Our craft customers coat steel tumblers with epoxy, which sags unless the tumbler keeps turning until the resin has set. We want to sell a small motorized tumbler turner for the kitchen table or workbench, one tumbler at a time.

1. Take tumblers without handles: 70 to 80 mm inside, up to 100 mm outside and 220 mm long, up to 400 g with resin. Hold them from the inside, as the outside is wet.
2. Turn at 2 to 4 rpm for 24 hours without a stop. Keep the tumbler level within 3 degrees.
3. Leave at least 40 mm free under the largest tumbler for a brush and a drip sheet.
4. The user must be able to take a wet tumbler off the machine and put it back without touching the resin, by hand and without tools. Whatever touches the tumbler gets fouled and must be replaceable in the same way.
5. Users are rough. With the machine held still, it must survive an 80 N push along the turning axis.
6. It must not tip with the heaviest tumbler on and a brush pressing down on its far end with 5 N.
7. Run from a grounded 120 V, 60 Hz household outlet (NEMA 5-15), with a switch. Enclose all mains joints and earth any metal case around live parts. The cord must take the usual 156 N pull test. A stalled machine must not overheat.
8. Occupy at most 500 x 160 mm of bench, cord and switch aside. Weigh at most 1.0 kg with the cord, for the parcel rate.
9. Volume is 20,000 a year. Factory cost should be US$12 or less, cord included.

We are a hobby-goods maker with sheet-metal, machining, woodworking and assembly shops. Outside suppliers do casting, moulding, extrusion, foam, plating, printing and electrical parts, and we buy from the usual catalogues.

The designer's answer:

**What the tumbler asks of the machine**

1. **Loads.** The heaviest tumbler weighs 3.9 N. I design for 5 N, plus 5 N of brush at its far end. Brush friction of 0.3 at a 50 mm radius takes 0.075 N m, and 5 mm of unbalance takes 0.025 N m, so turning the tumbler needs about 0.1 N m. For the push along the axis I take 100 N, not 80.

2. **A level arm through the tumbler's mouth.** Two rollers under the tumbler would be simpler, but they would run in wet resin. A sponge on the end of an arm touches only the inside.

**Carrying a weight far from the motor**

3. **Two supports.** If the arm hung from the motor's shaft alone, 5 N at 357 mm would be 1.8 N m. On about 8 mm of shaft bearing that means some 220 N at each end, too much for a cheap gear motor. A second upright, 124 mm beyond the first, carries the arm instead. The tumbler then lifts the shaft with 5 x 219/138 = 7.9 N, and the upright carries about 14 N with the arm's own weight.

4. **A plain hole as the bearing.** A ball bearing and its housing cost money and save little: 14 N x 0.4 x 10 mm = 0.056 N m of drag, or 0.12 N m under the brush. The 20 mm tube lies in the bottom of a 22 mm hole, whose play also takes up errors of a screwed wooden stand.

5. **Arm: 20 x 2 mm PVC pipe, 350 mm long.** It is stock and only needs sawing. With E = 3,000 MPa and I = 4,637 mm⁴, its slope at the sponge is 5 x 219 x (2 x 138 + 3 x 219)/(6 x 3,000 x 4,637) = 0.012 rad, or 0.7 degrees. A 16 mm pipe with the same wall would bend twice as much. The length leaves 38 mm for fingers between a 220 mm tumbler and the upright, when the sponge touches the tumbler's floor.

**A stand light enough to post and heavy enough to stay**

6. **12 mm pine boards.** Base and uprights hold 0.99 litres of wood, about 0.49 kg. Boards of 18 mm would add 0.25 kg and break the 1.0 kg limit. A 3 mm steel base plate of this size would weigh 1.1 kg alone.

7. **Base 330 x 140 mm.** The sponge's centre overhangs it by 39 mm. Tumbler and brush tip with 5 x 39 + 5 x 84 = 615 N mm. The machine's own weight holds with about 1,700 N mm. The width takes motor and junction box side by side, and stays under twelve thicknesses to limit cupping.

8. **One upright, used twice.** The same 22 mm hole clears the coupling in the first and carries the tube in the second. The unused pilots in the second cost less than another part number. The tube's axis lies 99 mm above the base, which leaves 49 mm under a 100 mm tumbler.

9. **Four 4 x 45 screws to an upright.** The 100 N push acts 99 mm above the foot. With a lever of 5 mm inside the 12 mm foot, each screw sees 9,900/(4 x 5) = 495 N. I estimate 640 N for the head pulling through and 770 N for withdrawal from end grain. A housed joint would be stronger, but it needs more routing and a close fit.

**Slow speed without electronics**

10. **Synchronous gear motor, 4 W, 0.5 N m.** The mains frequency sets 3 rpm. A brushed DC motor would need a power supply and wear out its brushes. Impedance protection lets this one stall safely. It may start either way round, which does not matter to resin.

11. **A 9 mm plywood pad between motor and upright.** With the motor flat on the board, the coupling's set screws would be buried in the upright's hole. The pad's open slot lets a key in from above. Its disc also backs the can's lower rim: the shaft sits 15 mm above the ears, so a 100 N push loads each ear with 100 x (15 + 23)/23/2 = 83 N.

12. **Brass hexagon coupling.** Two M3 set screws hold it on the 7 mm shaft over 8.5 mm. Its other end keys into the cap, so the stock's own flats pass the torque.

**Letting go of a wet tumbler**

13. **Tube and sponge pull out as a wand.** The user holds the tube and never touches the resin. A cross pin would need aligning, and a clamp screw a tool. A straight socket would be loose on one lot of pipe and refuse the next. So the cap's socket tapers 1 degree a side, from 19.8 to 20.4 mm. With friction of 0.35 it passes about 9.5 N mm for each newton of push, so 55 N holds the motor's full torque.

14. **A 90 mm polyurethane sponge ball, stretched dry over the tube.** It is squeezed by 10 to 20 mm in the tumbler. Glue would hold better, but then a fouled ball could not be changed.

**Mains beside wet resin**

15. **A closed junction box on the motor's upright.** It clamps the cord, so a pull goes into the stand and the motor's leads stay slack. An earth wire is bolted to the can's ear. The switch sits in the cord, and the plug has a 1 A fuse. A drip sheet does not keep a spill out of box and switch, so both are bought splash-proof, to IP44.

16. **A folded hood over motor and box.** A spill from above would get into the motor through the seam of its can. So a channel of 0.6 mm galvanized steel sits on the upright's top edge. It reaches 19 mm past the can: a drop that falls 15 degrees askew drifts 63 x tan 15 = 17 mm on its way to the can's foot, and still misses. The hood is open below and at both ends for the motor's heat. It touches only wood and its two screws, clear of all live parts, and needs no earth wire.

**How the pieces are made at 20,000 a year**

- Base and uprights: cut from planed pine, routed and drilled. All the base's holes open from below. The uprights' foot and top pilots are drilled in a jig, central in the thickness.
- Pad: routed from plywood, with inside corners of 4 mm radius for the cutter.
- Hood: cut and punched from galvanized sheet, deburred and folded twice.
- Coupling: sawn from hexagon bar, turned from both ends, cross-drilled and tapped in a jig.
- Cap: injection moulded. Taper, recess and screw hole lie along the pull, with draft outside.
- Tube: sawn from stock pipe.
- Ball: foamed in a mould parted at the equator, with a core pin for the hole.
- Bought: motor, junction box, cord set with switch and plug, screws, washers, nut and earth tag.

**Order of assembly**

1. Slide the coupling onto the shaft until it bottoms, and lock both set screws.
2. Bolt the earth tag to the motor's ear.
3. Add pad and upright, and drive the two motor screws.
4. Seat the cap on the hexagon, and fit washer and screw through its mouth.
5. Screw this upright to the base from below, then the second one.
6. Screw on the junction box, with cord, leads and earth wired.
7. Screw the hood onto the top edge of the motor's upright.
8. Push the ball onto the tube, feed the wand through the second upright, wedge it home and test run.

**Check against the brief**

1. Tumbler sizes and 400 g: room met, with 38 mm to spare in length. The ball's grip is to be tested. I estimate 0.11 N m on the tube at the low end, barely above the need, though the tumbler's squeeze adds to it. If it slips, the ball's 17 mm hole must be made smaller.
2. Speed: met, 3 rpm by the motor's rating. 24-hour running and wear of the dry hole: to be tested. Level: the tube slopes 0.7 degrees; creep is to be tested, and so is the sponge's tilt, as the middle of a 220 mm tumbler lies 65 mm behind the ball's centre. That puts 3.9 x 65 = 254 N mm on one short ring of foam, so the 3 degrees are not shown. The foam's stiffness must be worked out; a second ball nearer the mouth may be needed.
3. Room underneath: 49 mm less about 2 mm of sag in the tube. What the sponge's tilt takes off is to be tested. The 40 mm are not yet sure: 2.3 degrees would lower the tumbler's mouth, 175 mm behind the ball's centre, by the 7 mm to spare. More tilt than that calls for the second ball or taller uprights.
4. Wet handling and a replaceable sponge, without tools: met in layout, but the hand force that frees a hard-pushed wand is to be tested. A wand that is not pushed home can work loose, as the joint has no catch. This stays open: cap and tube need one that works by hand.
5. 80 N push: to be tested. The screws have a calculated margin, but end grain varies, and the push passes through the motor's shaft because the cap has no thrust collar.
6. Tipping: met, 0.6 against 1.7 N m.
7. Supply, switch, enclosed joints, earthed can: met. Stall: met by the motor's rating in free air, but to be tested under the drip hood. Cord pull: 78 N on each box screw when straight down, but more on the lower one when outward. Screws, clamp and the switch's cord grips are to be tested.
8. Bench space: met, about 455 x 140 mm with the lead loop. Mass: not assured, about 0.94 kg with the cord, of which the drip hood takes 0.055 kg. Pine 60 kg/m³ denser than I assume would use up the margin, so its order must limit the density.
9. Cost: not costed, so the US$12 is open until suppliers' prices and shop times are added up. The repeated upright, stock pipe and bar, plain bearing and stock motor serve it, while the hood and the splash-proof parts add to it.

The motor itself is not sealed: its hood sheds what falls from above, not a splash from the side. Before release it needs closed sides, with the motor's heat worked out again, or a splash-proof motor. The user needs a drip sheet under the work.

design.py (build123d, millimetres) builds the pieces and their assembly, and ends with product, the parts list, where each made piece names the folder of its shop programs. Its other words: bodies: what moves as one, the first standing still; joins: how the copies of a body hold; joints: a tree, each at 0 in the pose drawn; holds_by: the pair that keeps a setting, or hand, or load; cables: drawn only; order: each copy with the way it comes from, and how far; show: about six seconds of the product at work; comes_out: pulls right out; carries: the load of its use; yearly: how many are made in a year; spec: the ratings, loads, sizes and flows of such a product; turn: leaves its place by turning.

FILE: design.py
"""Cup turner: a mains gear motor on a pine stand turns a tube with a sponge ball that holds a tumbler."""
from math import cos, radians, sin, tan

from build123d import *


# Stand
board_t = 12
board_w = 140
corner_r = 10
base_l = 330
upright_h = 132
upright_x = (20, 144)  # the faces toward the motor
bearing_d = 22
bearing_h = 100  # above the base
stand_screw_y = (-54, -18, 18, 54)  # four to an upright bear a hand's push along the tube
stand_screw_d, stand_screw_l = 4, 45  # long, for the end grain
stand_hole_d, stand_sink_d = 4.5, 8.4
foot_pilot_d, foot_pilot_l = 2.8, 28  # as deep as the full thread
pan_screw_d, pan_screw_l = 3.5, 19  # for motor, junction box and drip hood
pan_pilot_d, pan_pilot_l = 2.3, 9.5

# Gear motor: the stock 50 x 20 can, with its ear plate staked on
can_d, can_l, can_edge_r = 50, 20, 2
seam_w, seam_depth = 0.6, 0.8
tabs, tab_angle, tab_w, notch_w, notch_l = 4, 55, 7, 1.5, 3
shaft_offset = 15
ear_span, ear_w, ear_r, ear_t = 67, 19, 3, 1
ear_pitch, ear_hole_d = 58, 4
spare_hole_d, spare_angle = 3.2, 20  # each ear has a second hole
bush_d, bush_l, bush_gap = 12, 1, 0.5
shaft_d, shaft_l, shaft_in_can, shaft_chamfer = 6.97, 10, 7, 0.6  # 7 x 10 motor shaft
shaft_flat = 3  # from the axis
lead_d, lead_pitch, lead_r = 2, 2.6, 21
lead_bend_x, lead_bend_z = -20, 57
lead_hang_x, lead_hang_z = -31, (41, 33)  # the two leads part as they hang
lead_return = ((-39, 29), (-27, 50), (-16, 71), (0, 102))  # x and z of their way back up to the junction box
sheath_w, sheath_h, sheath_proud = 9, 5, 0.5  # grips the leads

# Pad between motor and upright; a key reaches the set screws through its slot
pad_t = 9
pad_d, pad_arm_w, pad_slot_w, pad_root_r, pad_horn_r = 46, 12, 19, 4, 2

earth_screw_d, earth_screw_l = 3, 6  # M3
nut_af, nut_h = 5.5, 2.4
tag_d, tag_hole_d, tag_t, tag_l, tag_barrel_d = 5.6, 3.2, 0.8, 13, 3.2
spring_washer_d, spring_washer_t = 7, 0.5
earth_wire_d, earth_slack = 1.8, 6

# Coupling
hex_af = 13
coupling_l, end_d, end_angle = 24, 12.6, 30  # chamfered like a nut
bore_d, bore_mouth_d = 7, 8  # H7 for the 7 mm motor shaft
bore_drill_d, bore_drill_l = 6.8, shaft_l - bush_l - bush_gap  # the bore's floor stops on the shaft's end
bore_l = bore_drill_l - 0.5
thread_mouth_d, thread_l, tap_drill_d, tap_drill_l = 4.4, 9, 3.3, 11.5
set_screw_d, set_screw_l, set_screw_z = 3, 4, 4.5  # M3
set_screw_angles = (0, 120)  # from the shaft's flat
cap_screw_d, cap_screw_l = 4, 10  # M4
washer_d, washer_hole_d, washer_t = 9, 4.3, 0.8

# Cap
cap_l, cap_d, cap_draft, cap_edge_r = 21, 24.5, 2, 1
rim_d, rim_l = 28.5, 2.5
cap_floor, cap_inside_r = 4, 0.6
socket_d, socket_taper, socket_lead = 19.8, 1, 0.6  # taper socket for 20 mm metric pipe: 19.8 at the floor, 20.4 at the mouth
wedge = 0.08  # interference at the tube's end, pushed home by hand; any lot of pipe wedges before it meets the floor
key_af, key_l = hex_af + 0.2, 2  # hexagon recess that takes the torque
cap_hole_d = 4.5

# Tube and ball: the wand, which pulls out with its cup
tube_d = 20  # 20 mm metric pipe
tube_wall, tube_l = 2, 350
ball_d = 90
ball_hole_d, ball_hole_l = 17, 68  # stretched dry over the tube
funnel_d, funnel_l = 23, 8  # leads the tube in

# Junction box on the motor upright: it covers the joints and anchors the cord
box_w, box_l, box_h, box_r, lid_h = 30, 50, 15, 3, 2.5  # its terminals, seals and clamp bar stay undrawn
box_screws, box_seat, box_well_d = ((-8, -18), (8, 18)), 10, 7.2  # two screws shut it and hold it
grip_d, grip_l, grommet_l = 10, 8, 2

# Drip hood on the motor upright: it sheds a spill past motor and junction box
hood_x, hood_t, hood_drop = (-28, 36), 0.6, 10
hood_bend_r, hood_corner_r = 1, 3
hood_screw_y = (-45, 45)

# Cord set, on the table behind the stand
cord_d = 6.4  # three cores of 18 AWG; drawn shorter than its 1.5 m
switch_l, switch_w, switch_h = 60, 26, 16  # its terminals, seals and grips stay undrawn
rocker_l, rocker_w, rocker_h, rocker_tilt = 18, 11, 8, 10
pivot_d, pivot_l, pivot_z = 2, 15, 14
plug_l, plug_w, plug_h = 32, 26, 26
blade_l, blade_w, blade_t, blade_pitch, blade_z = 16.5, 6.35, 1.5, 12.7, 8  # NEMA 5-15
earth_pin_d, earth_pin_l, earth_pin_offset = 4.75, 21, 11.9  # NEMA 5-15

# Places
axis_h = bearing_h - (bearing_d - tube_d) / 2  # the tube lies in the bottom of the hole
axis_z = board_t + axis_h
motor_x, motor_z = upright_x[0] - pad_t, axis_z - shaft_offset
coupling_x = motor_x + bush_l + bush_gap
cap_x = coupling_x + coupling_l - key_l
washer_x = cap_x + cap_floor
tube_x = washer_x + (tube_d - wedge - socket_d) / 2 / tan(radians(socket_taper))
ball_x = tube_x + tube_l - ball_hole_l + ball_d / 2
box_y, box_z = 52, 78
entry_x, grommet_z, grip_z = upright_x[0] - box_h / 2, box_z + box_l / 2 + grommet_l, box_z - box_l / 2 - grip_l
ear_holes = [(side * ear_pitch / 2, motor_z) for side in (-1, 1)]
box_holes = [(box_y + y, box_z + z) for y, z in box_screws]
pan_pilots = [(-y, z - board_t) for y, z in ear_holes + box_holes]
stand_holes = [(x + board_t / 2, y) for x in upright_x for y in stand_screw_y]
top_z = board_t + upright_h
hood_holes = [(upright_x[0] + board_t / 2, y) for y in hood_screw_y]
switch_x, switch_y = 8, 135
plug_x, plug_y = -2, 200

ON_FLOOR = (Align.CENTER, Align.CENTER, Align.MIN)
HANGING = (Align.CENTER, Align.CENTER, Align.MAX)


def make_base():
    with BuildPart() as base:
        with BuildSketch(), Locations((base_l / 2, 0)):
            RectangleRounded(base_l, board_w, corner_r)
        extrude(amount=board_t)
        with Locations(*[Location((x, y, 0), (180, 0, 0)) for x, y in stand_holes]):
            CounterSinkHole(stand_hole_d / 2, stand_sink_d / 2, counter_sink_angle=90)
    return base.part


def make_upright():
    """One board serves twice: it carries the motor, and its hole is the tube's bearing."""
    with BuildPart() as upright:
        with BuildSketch() as outline:
            Rectangle(board_w, upright_h, align=(Align.CENTER, Align.MIN))
            fillet(outline.vertices().group_by(Axis.Y)[-1], corner_r)
        extrude(amount=board_t)
        with Locations((0, bearing_h, board_t)):
            Hole(bearing_d / 2)
        with Locations(*[(x, y, board_t) for x, y in pan_pilots]):
            Hole(pan_pilot_d / 2, pan_pilot_l)
        with Locations(*[Location((x, 0, board_t / 2), (90, 0, 0)) for x in stand_screw_y]):
            Hole(foot_pilot_d / 2, foot_pilot_l)
        with Locations(*[Location((x, upright_h, board_t / 2), (-90, 0, 0)) for x in hood_screw_y]):
            Hole(pan_pilot_d / 2, pan_screw_l)
    return upright.part


def make_pad():
    with BuildPart() as pad:
        with BuildSketch() as outline:
            Circle(pad_d / 2)
            SlotCenterToCenter(ear_pitch, pad_arm_w)
            fillet(outline.vertices().sort_by_distance((0, 0, 0))[:4], pad_root_r)
            with Locations((0, shaft_offset + pad_d / 2)):
                SlotCenterToCenter(pad_d, pad_slot_w, rotation=90, mode=Mode.SUBTRACT)
            fillet(outline.vertices().group_by(Axis.Y)[-1], pad_horn_r)
        extrude(amount=pad_t)
        with Locations((0, 0, pad_t)), GridLocations(ear_pitch, 0, 2, 1):
            Hole(ear_hole_d / 2)
    return pad.part


def make_hood():
    """A shallow channel, open below and at its ends for the motor's heat. The roof's underside is at z = 0."""
    back, front = hood_x
    with BuildPart() as hood:
        with BuildSketch(Plane.XZ) as section:
            Polygon((back, -hood_drop), (back + hood_t, -hood_drop), (back + hood_t, 0), (front - hood_t, 0),
                    (front - hood_t, -hood_drop), (front, -hood_drop), (front, hood_t), (back, hood_t), align=None)
            fillet(section.vertices().group_by(Axis.Y)[-2], hood_bend_r)
            fillet(section.vertices().group_by(Axis.Y)[-1], hood_bend_r + hood_t)
        extrude(amount=board_w / 2, both=True)
        fillet(hood.edges().filter_by(Axis.X).group_by(Axis.Z)[0], hood_corner_r)
        with Locations(*[(x, y, hood_t) for x, y in hood_holes]):
            Hole(ear_hole_d / 2)
    return hood.part


def make_coupling():
    drop = (hex_af - end_d / 2) * tan(radians(end_angle))
    with BuildPart() as coupling:
        with BuildSketch():
            RegularPolygon(hex_af / 2, 6, major_radius=False)
        extrude(amount=coupling_l)
        with BuildSketch(Plane.XZ):
            Polygon((0, 0), (end_d / 2, 0), (hex_af, drop), (hex_af, coupling_l - drop), (end_d / 2, coupling_l), (0, coupling_l), align=None)
        revolve(axis=Axis.Z, mode=Mode.INTERSECT)
        with Locations(Rot(180, 0, 0)):
            CounterSinkHole(bore_d / 2, bore_mouth_d / 2, bore_l, 90)
            Hole(bore_drill_d / 2, bore_drill_l)
        with Locations((0, 0, coupling_l)):
            CounterSinkHole(cap_screw_d / 2, thread_mouth_d / 2, thread_l, 90)
            Hole(tap_drill_d / 2, tap_drill_l)
        with Locations(*[Rot(0, 0, angle) * Location((0, hex_af / 2, set_screw_z), (-90, 0, 0)) for angle in set_screw_angles]):
            Hole(set_screw_d / 2, hex_af / 2)
    return coupling.part


def make_cap():
    rim_z = cap_l - rim_l
    neck_r = cap_d / 2 + rim_z * tan(radians(cap_draft))
    mouth_z = cap_l - socket_lead
    mouth_r = socket_d / 2 + (mouth_z - cap_floor) * tan(radians(socket_taper))
    with BuildPart() as cap:
        with BuildSketch(Plane.XZ) as section:
            Polygon((cap_hole_d / 2, 0), (cap_d / 2, 0), (neck_r, rim_z), (rim_d / 2, rim_z), (rim_d / 2, cap_l),
                    (mouth_r + socket_lead, cap_l), (mouth_r, mouth_z), (socket_d / 2, cap_floor), (cap_hole_d / 2, cap_floor), align=None)
            end, floor, neck = section.vertices().group_by(Axis.Y)[:3]
            fillet(end.sort_by(Axis.X)[-1], cap_edge_r)
            fillet([floor.sort_by(Axis.X)[-1], *neck], cap_inside_r)
        revolve(axis=Axis.Z)
        with BuildSketch():
            RegularPolygon(key_af / 2, 6, major_radius=False)
        extrude(amount=key_l, mode=Mode.SUBTRACT)
    return cap.part


def make_tube():
    with BuildPart() as tube:
        with BuildSketch():
            Circle(tube_d / 2)
            Circle(tube_d / 2 - tube_wall, mode=Mode.SUBTRACT)
        extrude(amount=tube_l)
    return tube.part


def make_ball():
    with BuildPart() as ball:
        Sphere(ball_d / 2)
        with Locations((0, 0, -ball_d / 2)):
            Cylinder(ball_hole_d / 2, ball_hole_l, align=ON_FLOOR, mode=Mode.SUBTRACT)
            Cone(funnel_d / 2, ball_hole_d / 2, funnel_l, align=ON_FLOOR, mode=Mode.SUBTRACT)
    return ball.part


def make_motor():
    """The origin is where the shaft leaves the mounting face."""
    r, face = can_d / 2, Plane(origin=(0, -shaft_offset, 0))
    with BuildPart() as motor:
        with Locations(face):
            Cylinder(r, can_l, align=HANGING)
        fillet(motor.edges().sort_by(Axis.Z)[0], can_edge_r)
        with BuildSketch(face.offset(-ear_t)):  # the seam, bridged by staked tabs
            Circle(r)
            Circle(r - seam_depth, mode=Mode.SUBTRACT)
            with PolarLocations(r, tabs, tab_angle):
                Rectangle(tab_w, tab_w, mode=Mode.SUBTRACT)
        extrude(amount=-seam_w, mode=Mode.SUBTRACT)
        with BuildSketch(face), PolarLocations(r, tabs, tab_angle), GridLocations(0, tab_w, 1, 2):
            Rectangle(2 * notch_w, notch_w)
        extrude(amount=-notch_l, mode=Mode.SUBTRACT)
        with BuildSketch(face):
            RectangleRounded(ear_span, ear_w, ear_r, rotation=spare_angle / 2)
            for d, angle in ((ear_hole_d, 0), (spare_hole_d, spare_angle)):
                with PolarLocations(ear_pitch / 2, 2, angle):
                    Circle(d / 2, mode=Mode.SUBTRACT)
        extrude(amount=-ear_t)
        with BuildSketch(face.offset(can_edge_r - can_l)), Locations((0, -lead_r)):
            RectangleRounded(sheath_w, sheath_h, 1)
        extrude(amount=-can_edge_r - sheath_proud)
        Cylinder(bush_d / 2, bush_l, align=ON_FLOOR)
        Cylinder(bore_d / 2, 2 * shaft_in_can, mode=Mode.SUBTRACT)
    return motor.part


def make_motor_shaft():
    with BuildPart() as shaft:
        with BuildSketch(Plane.XY.offset(-shaft_in_can)):
            Circle(shaft_d / 2)
        extrude(amount=shaft_l + shaft_in_can)
        chamfer(shaft.edges().sort_by(Axis.Z)[-1], shaft_chamfer)
        with Locations((0, shaft_flat + 1, bush_l + 1)):
            Box(shaft_d, 2, shaft_l, align=ON_FLOOR, mode=Mode.SUBTRACT)
    return shaft.part


def make_stand_screw():
    r = stand_screw_d / 2
    with BuildPart() as screw:
        with BuildSketch(Plane.XZ):
            Polygon((0, 0), (0, -stand_screw_l), (0.15, -stand_screw_l), (r, 4.8 - stand_screw_l), (r, -r), (2 * r, 0), align=None)
        revolve(axis=Axis.Z)
        cross_recess(0, stand_screw_d, r)
    return screw.part


def make_pan_screw(d, length, head_d, head_h, tip_d, tip_l):
    with BuildPart() as screw:
        Cylinder(head_d / 2, head_h, align=ON_FLOOR)
        fillet(screw.edges().sort_by(Axis.Z)[-1], head_h / 2)
        with BuildSketch(Plane.XZ):
            Polygon((0, 0), (0, -length), (tip_d / 2, -length), (d / 2, tip_l - length), (d / 2, 0), align=None)
        revolve(axis=Axis.Z)
        cross_recess(head_h, head_d / 2, head_h / 2)
    return screw.part


def cross_recess(z, width, depth):
    with Locations((0, 0, z)):
        for angle in (0, 90):
            Box(width, width / 4, depth, rotation=(0, 0, angle), align=HANGING, mode=Mode.SUBTRACT)


def make_set_screw():
    with BuildPart() as screw:
        Cylinder(set_screw_d / 2, set_screw_l, align=HANGING)
        chamfer(screw.edges().sort_by(Axis.Z)[0], 0.35)
        with BuildSketch():
            RegularPolygon(0.75, 6, major_radius=False)
        extrude(amount=-1.5, mode=Mode.SUBTRACT)
    return screw.part


def make_washer(d, hole_d, thickness):
    with BuildPart() as washer:
        Cylinder(d / 2, thickness, align=ON_FLOOR)
        Hole(hole_d / 2)
    return washer.part


def make_nut():
    with BuildPart() as nut:
        with BuildSketch():
            RegularPolygon(nut_af / 2, 6, major_radius=False)
            Circle(earth_screw_d / 2, mode=Mode.SUBTRACT)
        extrude(amount=nut_h)
    return nut.part


def make_earth_tag():
    """Ring terminal; its crimp barrel points to -x."""
    with BuildPart() as tag:
        with BuildSketch():
            Circle(tag_d / 2)
            Rectangle(tag_l, tag_barrel_d / 2, align=(Align.MAX, Align.CENTER))
            Circle(tag_hole_d / 2, mode=Mode.SUBTRACT)
        extrude(amount=tag_t)
        with BuildSketch(Plane.YZ.offset(-tag_l)), Locations((0, tag_barrel_d / 2 + tag_t / 4)):
            Circle(tag_barrel_d / 2)
        extrude(amount=tag_l / 2)
    return tag.part


def make_junction_box():
    """The cord enters through the grip at -y; the three wires leave through the grommet at +y."""
    cord_end = Plane(origin=(0, -box_l / 2, box_h / 2), x_dir=(1, 0, 0), z_dir=(0, -1, 0))
    wire_end = cord_end.offset(-box_l)
    with BuildPart() as box:
        with BuildSketch():
            RectangleRounded(box_w, box_l, box_r)
        extrude(amount=box_h)
        fillet(box.edges().group_by(Axis.Z)[-1], 1)
        with BuildSketch(Plane.XY.offset(box_h - lid_h)):  # the lid's seam
            RectangleRounded(box_w, box_l, box_r)
            RectangleRounded(box_w - 2 * seam_depth, box_l - 2 * seam_depth, box_r - seam_depth, mode=Mode.SUBTRACT)
        extrude(amount=seam_w, mode=Mode.SUBTRACT)
        with Locations(*[(-y, z, box_h) for y, z in box_screws]):
            CounterBoreHole(ear_hole_d / 2, box_well_d / 2, box_h - box_seat)
        with BuildSketch(cord_end):
            Circle(grip_d / 2)
            Circle(cord_d / 2, mode=Mode.SUBTRACT)
        extrude(amount=grip_l)
        with BuildSketch(wire_end):
            SlotCenterToCenter(2 * lead_pitch, sheath_h)
            with GridLocations(lead_pitch, 0, 3, 1):
                Circle(lead_d / 2, mode=Mode.SUBTRACT)
        extrude(amount=-grommet_l)
    return box.part


def make_switch():
    with BuildPart() as switch:
        with BuildSketch():
            RectangleRounded(switch_l, switch_w, 8)
        extrude(amount=switch_h)
        fillet(switch.edges().group_by(Axis.Z)[-1], 3)
        with Locations((0, 0, switch_h)):
            Box(rocker_l + 2, rocker_w + 0.4, rocker_h, align=HANGING, mode=Mode.SUBTRACT)
        with Locations((0, 0, pivot_z)):
            Cylinder(pivot_d / 2 + 0.1, pivot_l + 0.4, rotation=(90, 0, 0), mode=Mode.SUBTRACT)
    return switch.part


def make_rocker():
    with BuildPart() as rocker:
        Box(rocker_l, rocker_w, rocker_h)
        fillet(rocker.edges().filter_by(Axis.Y), 1.5)
        Cylinder(pivot_d / 2, pivot_l, rotation=(90, 0, 0))
    return rocker.part


def make_plug():
    """The cord enters at x = 0; the blades point to +x."""
    with BuildPart() as plug:
        with BuildSketch(), Locations((plug_l / 2, 0)):
            Trapezoid(plug_w, plug_l, 80, rotation=90)
        extrude(amount=plug_h)
        fillet(plug.edges(), 2)
        with Locations((plug_l / 2, 0, plug_h)):  # the fuse's sliding door
            Box(plug_l / 2, plug_w / 3, 0.5, align=HANGING, mode=Mode.SUBTRACT)
        with Locations((plug_l + blade_l / 2, 0, blade_z)), GridLocations(0, blade_pitch, 1, 2):
            Box(blade_l, blade_t, blade_w)
        with BuildSketch(Plane.YZ.offset(plug_l)), Locations((0, blade_z + earth_pin_offset)):
            Circle(earth_pin_d / 2)
        extrude(amount=earth_pin_l)
    return plug.part


RIGHT, LEFT = (90, 90, 0), (90, -90, 0)  # a piece's z along +x or -x, with its y up
BACK = (0, 0, 90)  # a piece's x along +y
AWAY, DOWN = (0, 1, 0), (0, 0, -1)
earth_seat = Location((motor_x - ear_t, 0, motor_z), LEFT) * Rot(0, 0, -90 - spare_angle) * Pos(0, -ear_pitch / 2, 0)

if __name__ == "__main__":
    upright, stand_screw, set_screw = make_upright(), make_stand_screw(), make_set_screw()
    pan_screw = make_pan_screw(pan_screw_d, pan_screw_l, head_d=6.6, head_h=2.9, tip_d=0.7, tip_l=2.8)
    cap_screw = make_pan_screw(cap_screw_d, cap_screw_l, head_d=8, head_h=3.1, tip_d=3.1, tip_l=0.5)
    earth_screw = make_pan_screw(earth_screw_d, earth_screw_l, head_d=5.6, head_h=2.4, tip_d=2.3, tip_l=0.4)
    set_screw_tips = zip(set_screw_angles, (shaft_flat, shaft_d / 2))
    assembly = Compound(children=[
        Location((0, 0, 0)) * make_base(),  # Base-1
        *[Location((x + board_t, 0, board_t), LEFT) * upright for x in upright_x],  # Upright
        *[Location((x, y, stand_sink_d / 2 - stand_screw_d), (180, 0, 0)) * stand_screw for x, y in stand_holes],  # Stand screw
        Location((motor_x, 0, motor_z), RIGHT) * make_pad(),  # Motor pad-1
        Location((motor_x, 0, axis_z), RIGHT) * make_motor(),  # Gear motor-1
        Location((motor_x, 0, axis_z), RIGHT) * make_motor_shaft(),  # Motor shaft-1
        *[Location((motor_x - ear_t, y, z), LEFT) * pan_screw for y, z in ear_holes],  # Motor screw
        Location((coupling_x, 0, axis_z), RIGHT) * make_coupling(),  # Coupling-1
        *[Location((coupling_x + set_screw_z, 0, axis_z), (angle, 0, 0)) * Pos(0, 0, tip + set_screw_l) * set_screw
          for angle, tip in set_screw_tips],  # Set screw, thread lock
        Location((cap_x, 0, axis_z), RIGHT) * make_cap(),  # Cap-1
        Location((washer_x, 0, axis_z), RIGHT) * make_washer(washer_d, washer_hole_d, washer_t),  # Washer-1
        Location((washer_x + washer_t, 0, axis_z), RIGHT) * cap_screw,  # Cap screw, thread lock-1
        Location((tube_x, 0, axis_z), RIGHT) * make_tube(),  # Tube-1
        Location((ball_x, 0, axis_z), RIGHT) * make_ball(),  # Ball-1
        earth_seat * make_earth_tag(),  # Earth tag-1
        earth_seat * Pos(0, 0, tag_t) * make_washer(spring_washer_d, tag_hole_d, spring_washer_t),  # Spring washer-1
        earth_seat * Pos(0, 0, tag_t + spring_washer_t) * earth_screw,  # Earth screw-1
        earth_seat * Pos(0, 0, -ear_t - nut_h) * make_nut(),  # Earth nut-1
        Location((upright_x[0], box_y, box_z), LEFT) * make_junction_box(),  # Junction box-1
        *[Location((upright_x[0] - box_seat, y, z), LEFT) * pan_screw for y, z in box_holes],  # Box screw
        Location((0, 0, top_z)) * make_hood(),  # Drip hood-1
        *[Location((x, y, top_z + hood_t)) * pan_screw for x, y in hood_holes],  # Hood screw
        Location((switch_x, switch_y, 0), BACK) * make_switch(),  # Cord switch-1
        Location((switch_x, switch_y, pivot_z), BACK) * Rot(0, -rocker_tilt, 0) * make_rocker(),  # Rocker-1
        Location((plug_x, plug_y, 0), BACK) * make_plug(),  # Mains plug-1
    ])


def wire(d, finish, *points):
    return {"d": d, "finish": finish, "through": [["stand", list(place), list(way)] for place, way in points]}

def motor_lead(out_y, hang_z, home_y):
    """From the back of the can in a slack loop to the box's grommet."""
    return wire(lead_d, "#1c3a8c plastic", ((motor_x - can_l, out_y, motor_z - lead_r), (-1, 0, -0.4)),
                ((lead_bend_x, out_y, lead_bend_z), (-0.3, 0, -1)), ((lead_hang_x, out_y, hang_z), (-0.8, 0.2, -1)),
                *[((x, home_y, z), (0.5, 0, 1)) for x, z in lead_return], ((entry_x, home_y, grommet_z), DOWN))


def circuit():
    """The sheathed cord runs from the fused plug through the switch into the box's clamp. Only slack wires go on to the motor."""
    barrel = earth_seat * Pos(-tag_l, 0, tag_barrel_d / 2)
    return [
        wire(cord_d, "black plastic", ((switch_x, switch_y + switch_l / 2, switch_h / 2), AWAY), ((plug_x, plug_y, plug_h / 2), AWAY)),
        wire(cord_d, "black plastic", ((entry_x, box_y, grip_z), DOWN), ((entry_x, board_w / 2, board_t + cord_d), (0, 1, -0.6)),
             ((switch_x, switch_y - switch_l / 2, switch_h / 2), AWAY)),
        *[motor_lead((k - 0.5) * lead_pitch, hang_z, box_y + k * lead_pitch) for k, hang_z in enumerate(lead_hang_z)],
        wire(earth_wire_d, "green and yellow plastic", (barrel.position, -barrel.x_axis.direction),
             ((entry_x, box_y - box_w / 2, barrel.position.Z + earth_slack), AWAY), ((entry_x, box_y - lead_pitch, grommet_z), DOWN)),
    ]


motor_name = ("synchronous gear motor TYC-50, 100-127 V AC 4 W, 2.5-3 rpm, 0.5 N m, impedance protected, "
              "7 x 10 shaft with flat, two-hole ears at 58, double-insulated leads")
box_name = "splash-proof junction box IP44 250 V with three screw terminals, cord clamp for 5-7 mm and three-wire grommet"
switch_name = "splash-proof inline cord rocker switch IP44 250 V 2 A, three-core, with screw terminals and cord grips"
plug_name = "moulded mains plug NEMA 5-15P 125 V with 1 A fuse and three-core cord"
set_screws = ["Set screw, thread lock-1", "Set screw, thread lock-2"]
stand_screws = [f"Stand screw-{k + 1}" for k in range(len(stand_holes))]
product = {
    "name": "Cup turner",
    "yearly": 20000,

    "pieces": {
        "Base": {"folder": "base", "material": "pine", "finish": "pine"},
        "Upright": {"folder": "upright", "material": "pine", "finish": "pine"},
        "Motor pad": {"folder": "pad", "material": "plywood", "finish": "plywood"},
        "Drip hood": {"folder": "hood", "material": "steel", "finish": "zinc steel"},
        "Coupling": {"folder": "coupling", "material": "brass C360", "finish": "brass"},
        "Cap": {"folder": "cap", "material": "PVC", "finish": "#e9e4e0 plastic"},
        "Tube": {"folder": "tube", "material": "PVC", "finish": "#e9e4e0 plastic"},
        "Ball": {"folder": "ball", "material": "foam", "finish": "#e6cf55 foam"},  # open-cell polyurethane
        "Gear motor": {"bought": motor_name, "material": "steel", "finish": "zinc steel", "grams": 95},
        "Motor shaft": {"bought": motor_name, "material": "steel", "finish": "steel", "grams": 5},
        "Stand screw": {"bought": f"WOOD {stand_screw_d}x{stand_screw_l}"},
        "Motor screw": {"bought": f"TAPPING {pan_screw_d}x{pan_screw_l}"},
        "Box screw": {"bought": f"TAPPING {pan_screw_d}x{pan_screw_l}"},
        "Hood screw": {"bought": f"TAPPING {pan_screw_d}x{pan_screw_l}"},
        "Set screw, thread lock": {"bought": f"ISO4026 M{set_screw_d}x{set_screw_l}"},
        "Cap screw, thread lock": {"bought": f"ISO7045 M{cap_screw_d}x{cap_screw_l}"},  # a dry nylon patch, which leaves PVC alone
        "Washer": {"bought": f"ISO7089 M{cap_screw_d}"},
        "Earth tag": {"bought": "crimp ring terminal M3", "material": "copper", "finish": "tin", "grams": 0.4},
        "Spring washer": {"bought": f"DIN137 M{earth_screw_d}"},
        "Earth screw": {"bought": f"ISO7045 M{earth_screw_d}x{earth_screw_l}"},
        "Earth nut": {"bought": f"ISO4032 M{earth_screw_d}"},
        "Junction box": {"bought": box_name, "material": "PC V0", "finish": "black plastic", "grams": 20},
        "Cord switch": {"bought": switch_name, "material": "PC", "finish": "black plastic", "grams": 18},
        "Rocker": {"bought": switch_name, "material": "PC", "finish": "black plastic", "grams": 1},
        "Mains plug": {"bought": plug_name, "material": "PVC", "finish": "black plastic", "grams": 25},  # its pins are brass
    },
    "bodies": {
        "stand": ["Base-1"],  # plug and switch lie loose on the table
        "arm": ["Motor shaft-1", "Coupling-1", *set_screws, "Cap-1", "Washer-1", "Cap screw, thread lock-1"],
        "wand": ["Tube-1", "Ball-1"],
        "rocker": ["Rocker-1"],
    },
    "joins": [["Ball-1", "Tube-1", "press"]],  # the sponge grips by its stretch, and comes off to be changed
    "joints": [
        {"name": "turn", "type": "hinge", "on": "stand", "moves": "arm", "at": [motor_x, 0, axis_z], "axis": [1, 0, 0]},
        {"name": "pull", "type": "slide", "on": "arm", "moves": "wand", "at": [tube_x, 0, axis_z], "axis": [1, 0, 0],
         "range": [0, upright_x[1] + board_t - washer_x], "comes_out": True, "holds_by": ["Tube-1", "Cap-1"]},
        {"name": "switch", "type": "hinge", "on": "stand", "moves": "rocker", "at": [switch_x, switch_y, pivot_z], "axis": [-1, 0, 0],
         "range": [0, 2 * rocker_tilt], "holds_by": ["Rocker-1", "Cord switch-1"]},
    ],
    "cables": circuit(),
    "order": [
        {"put": ["Base-1"]},
        {"group": "drive", "steps": [
            {"put": ["Gear motor-1", "Motor shaft-1"]},
            {"put": ["Coupling-1"], "from": [1, 0, 0], "travel": 20},
            *[{"put": [screw], "from": [0, -sin(radians(angle)), cos(radians(angle))], "travel": 10} for screw, angle in zip(set_screws, set_screw_angles)],
            *[{"put": [copy], "from": [-1, 0, 0], "travel": 30} for copy in ("Earth tag-1", "Spring washer-1", "Earth screw-1")],
            {"put": ["Earth nut-1"], "from": [1, 0, 0], "travel": 10},
            {"put": ["Motor pad-1"], "from": [1, 0, 0], "travel": 30},
            {"put": ["Upright-1"], "from": [1, 0, 0], "travel": 25},
            {"put": ["Motor screw-1", "Motor screw-2"], "from": [-1, 0, 0], "travel": 45},
            {"put": ["Cap-1"], "from": [1, 0, 0], "travel": 10},
            {"put": ["Washer-1"], "from": [1, 0, 0], "travel": 25},
            {"put": ["Cap screw, thread lock-1"], "from": [1, 0, 0], "travel": 35},
        ]},
        {"put": ["@drive"], "from": [0, 0, 1], "travel": 30},
        {"put": stand_screws[:len(stand_screw_y)], "from": [0, 0, -1], "travel": 50},
        {"put": ["Upright-2"], "from": [0, 0, 1], "travel": 30},
        {"put": stand_screws[len(stand_screw_y):], "from": [0, 0, -1], "travel": 50},
        {"put": ["Junction box-1"], "from": [-1, 0, 0], "travel": 35},
        {"put": ["Box screw-1", "Box screw-2"], "from": [-1, 0, 0], "travel": 40},
        {"put": ["Drip hood-1"], "from": [0, 0, 1], "travel": 30},
        {"put": ["Hood screw-1", "Hood screw-2"], "from": [0, 0, 1], "travel": 30},
        {"group": "wand", "steps": [{"put": ["Tube-1"]}, {"put": ["Ball-1"], "from": [1, 0, 0], "travel": 75}]},
        {"put": ["@wand"], "from": [1, 0, 0], "travel": 130},
        {"put": ["Cord switch-1", "Rocker-1"], "from": [0, 0, 1], "travel": 30},
        {"put": ["Mains plug-1"], "from": [0, 0, 1], "travel": 30},
    ],
    "show": [
        {"move": {"switch": 2 * rocker_tilt}, "seconds": 0.5},
        {"move": {"turn": 360}, "seconds": 4, "steady": True},
        {"move": {"switch": 0}, "seconds": 0.5},
        {"move": {"pull": 70}, "seconds": 0.7},
        {"move": {"pull": 0}, "seconds": 0.7},
    ],
    "carries": [{"on": ["Ball-1"], "newtons": 5}],  # a tumbler with its resin
    "spec": {"volts": 120, "watts": 4, "rpm": 3,
             "loads": [{"joint": "turn", "newton_metres": 0.5},  # the motor, stalled
                       {"on": "Tube-1", "newtons": 100, "way": [-1, 0, 0], "at": [tube_x + tube_l, 0, axis_z]},  # the wand pushed home, the base held
                       {"on": "Junction box-1", "newtons": 156, "way": [0, 0, -1]}],  # the cord pull test of UL
             "work": [{"drive": "turn", "by": "motor", "out": "turn", "travel": 360, "newtons": 100, "rated": 500}]},  # N mm: brush and unbalance
}
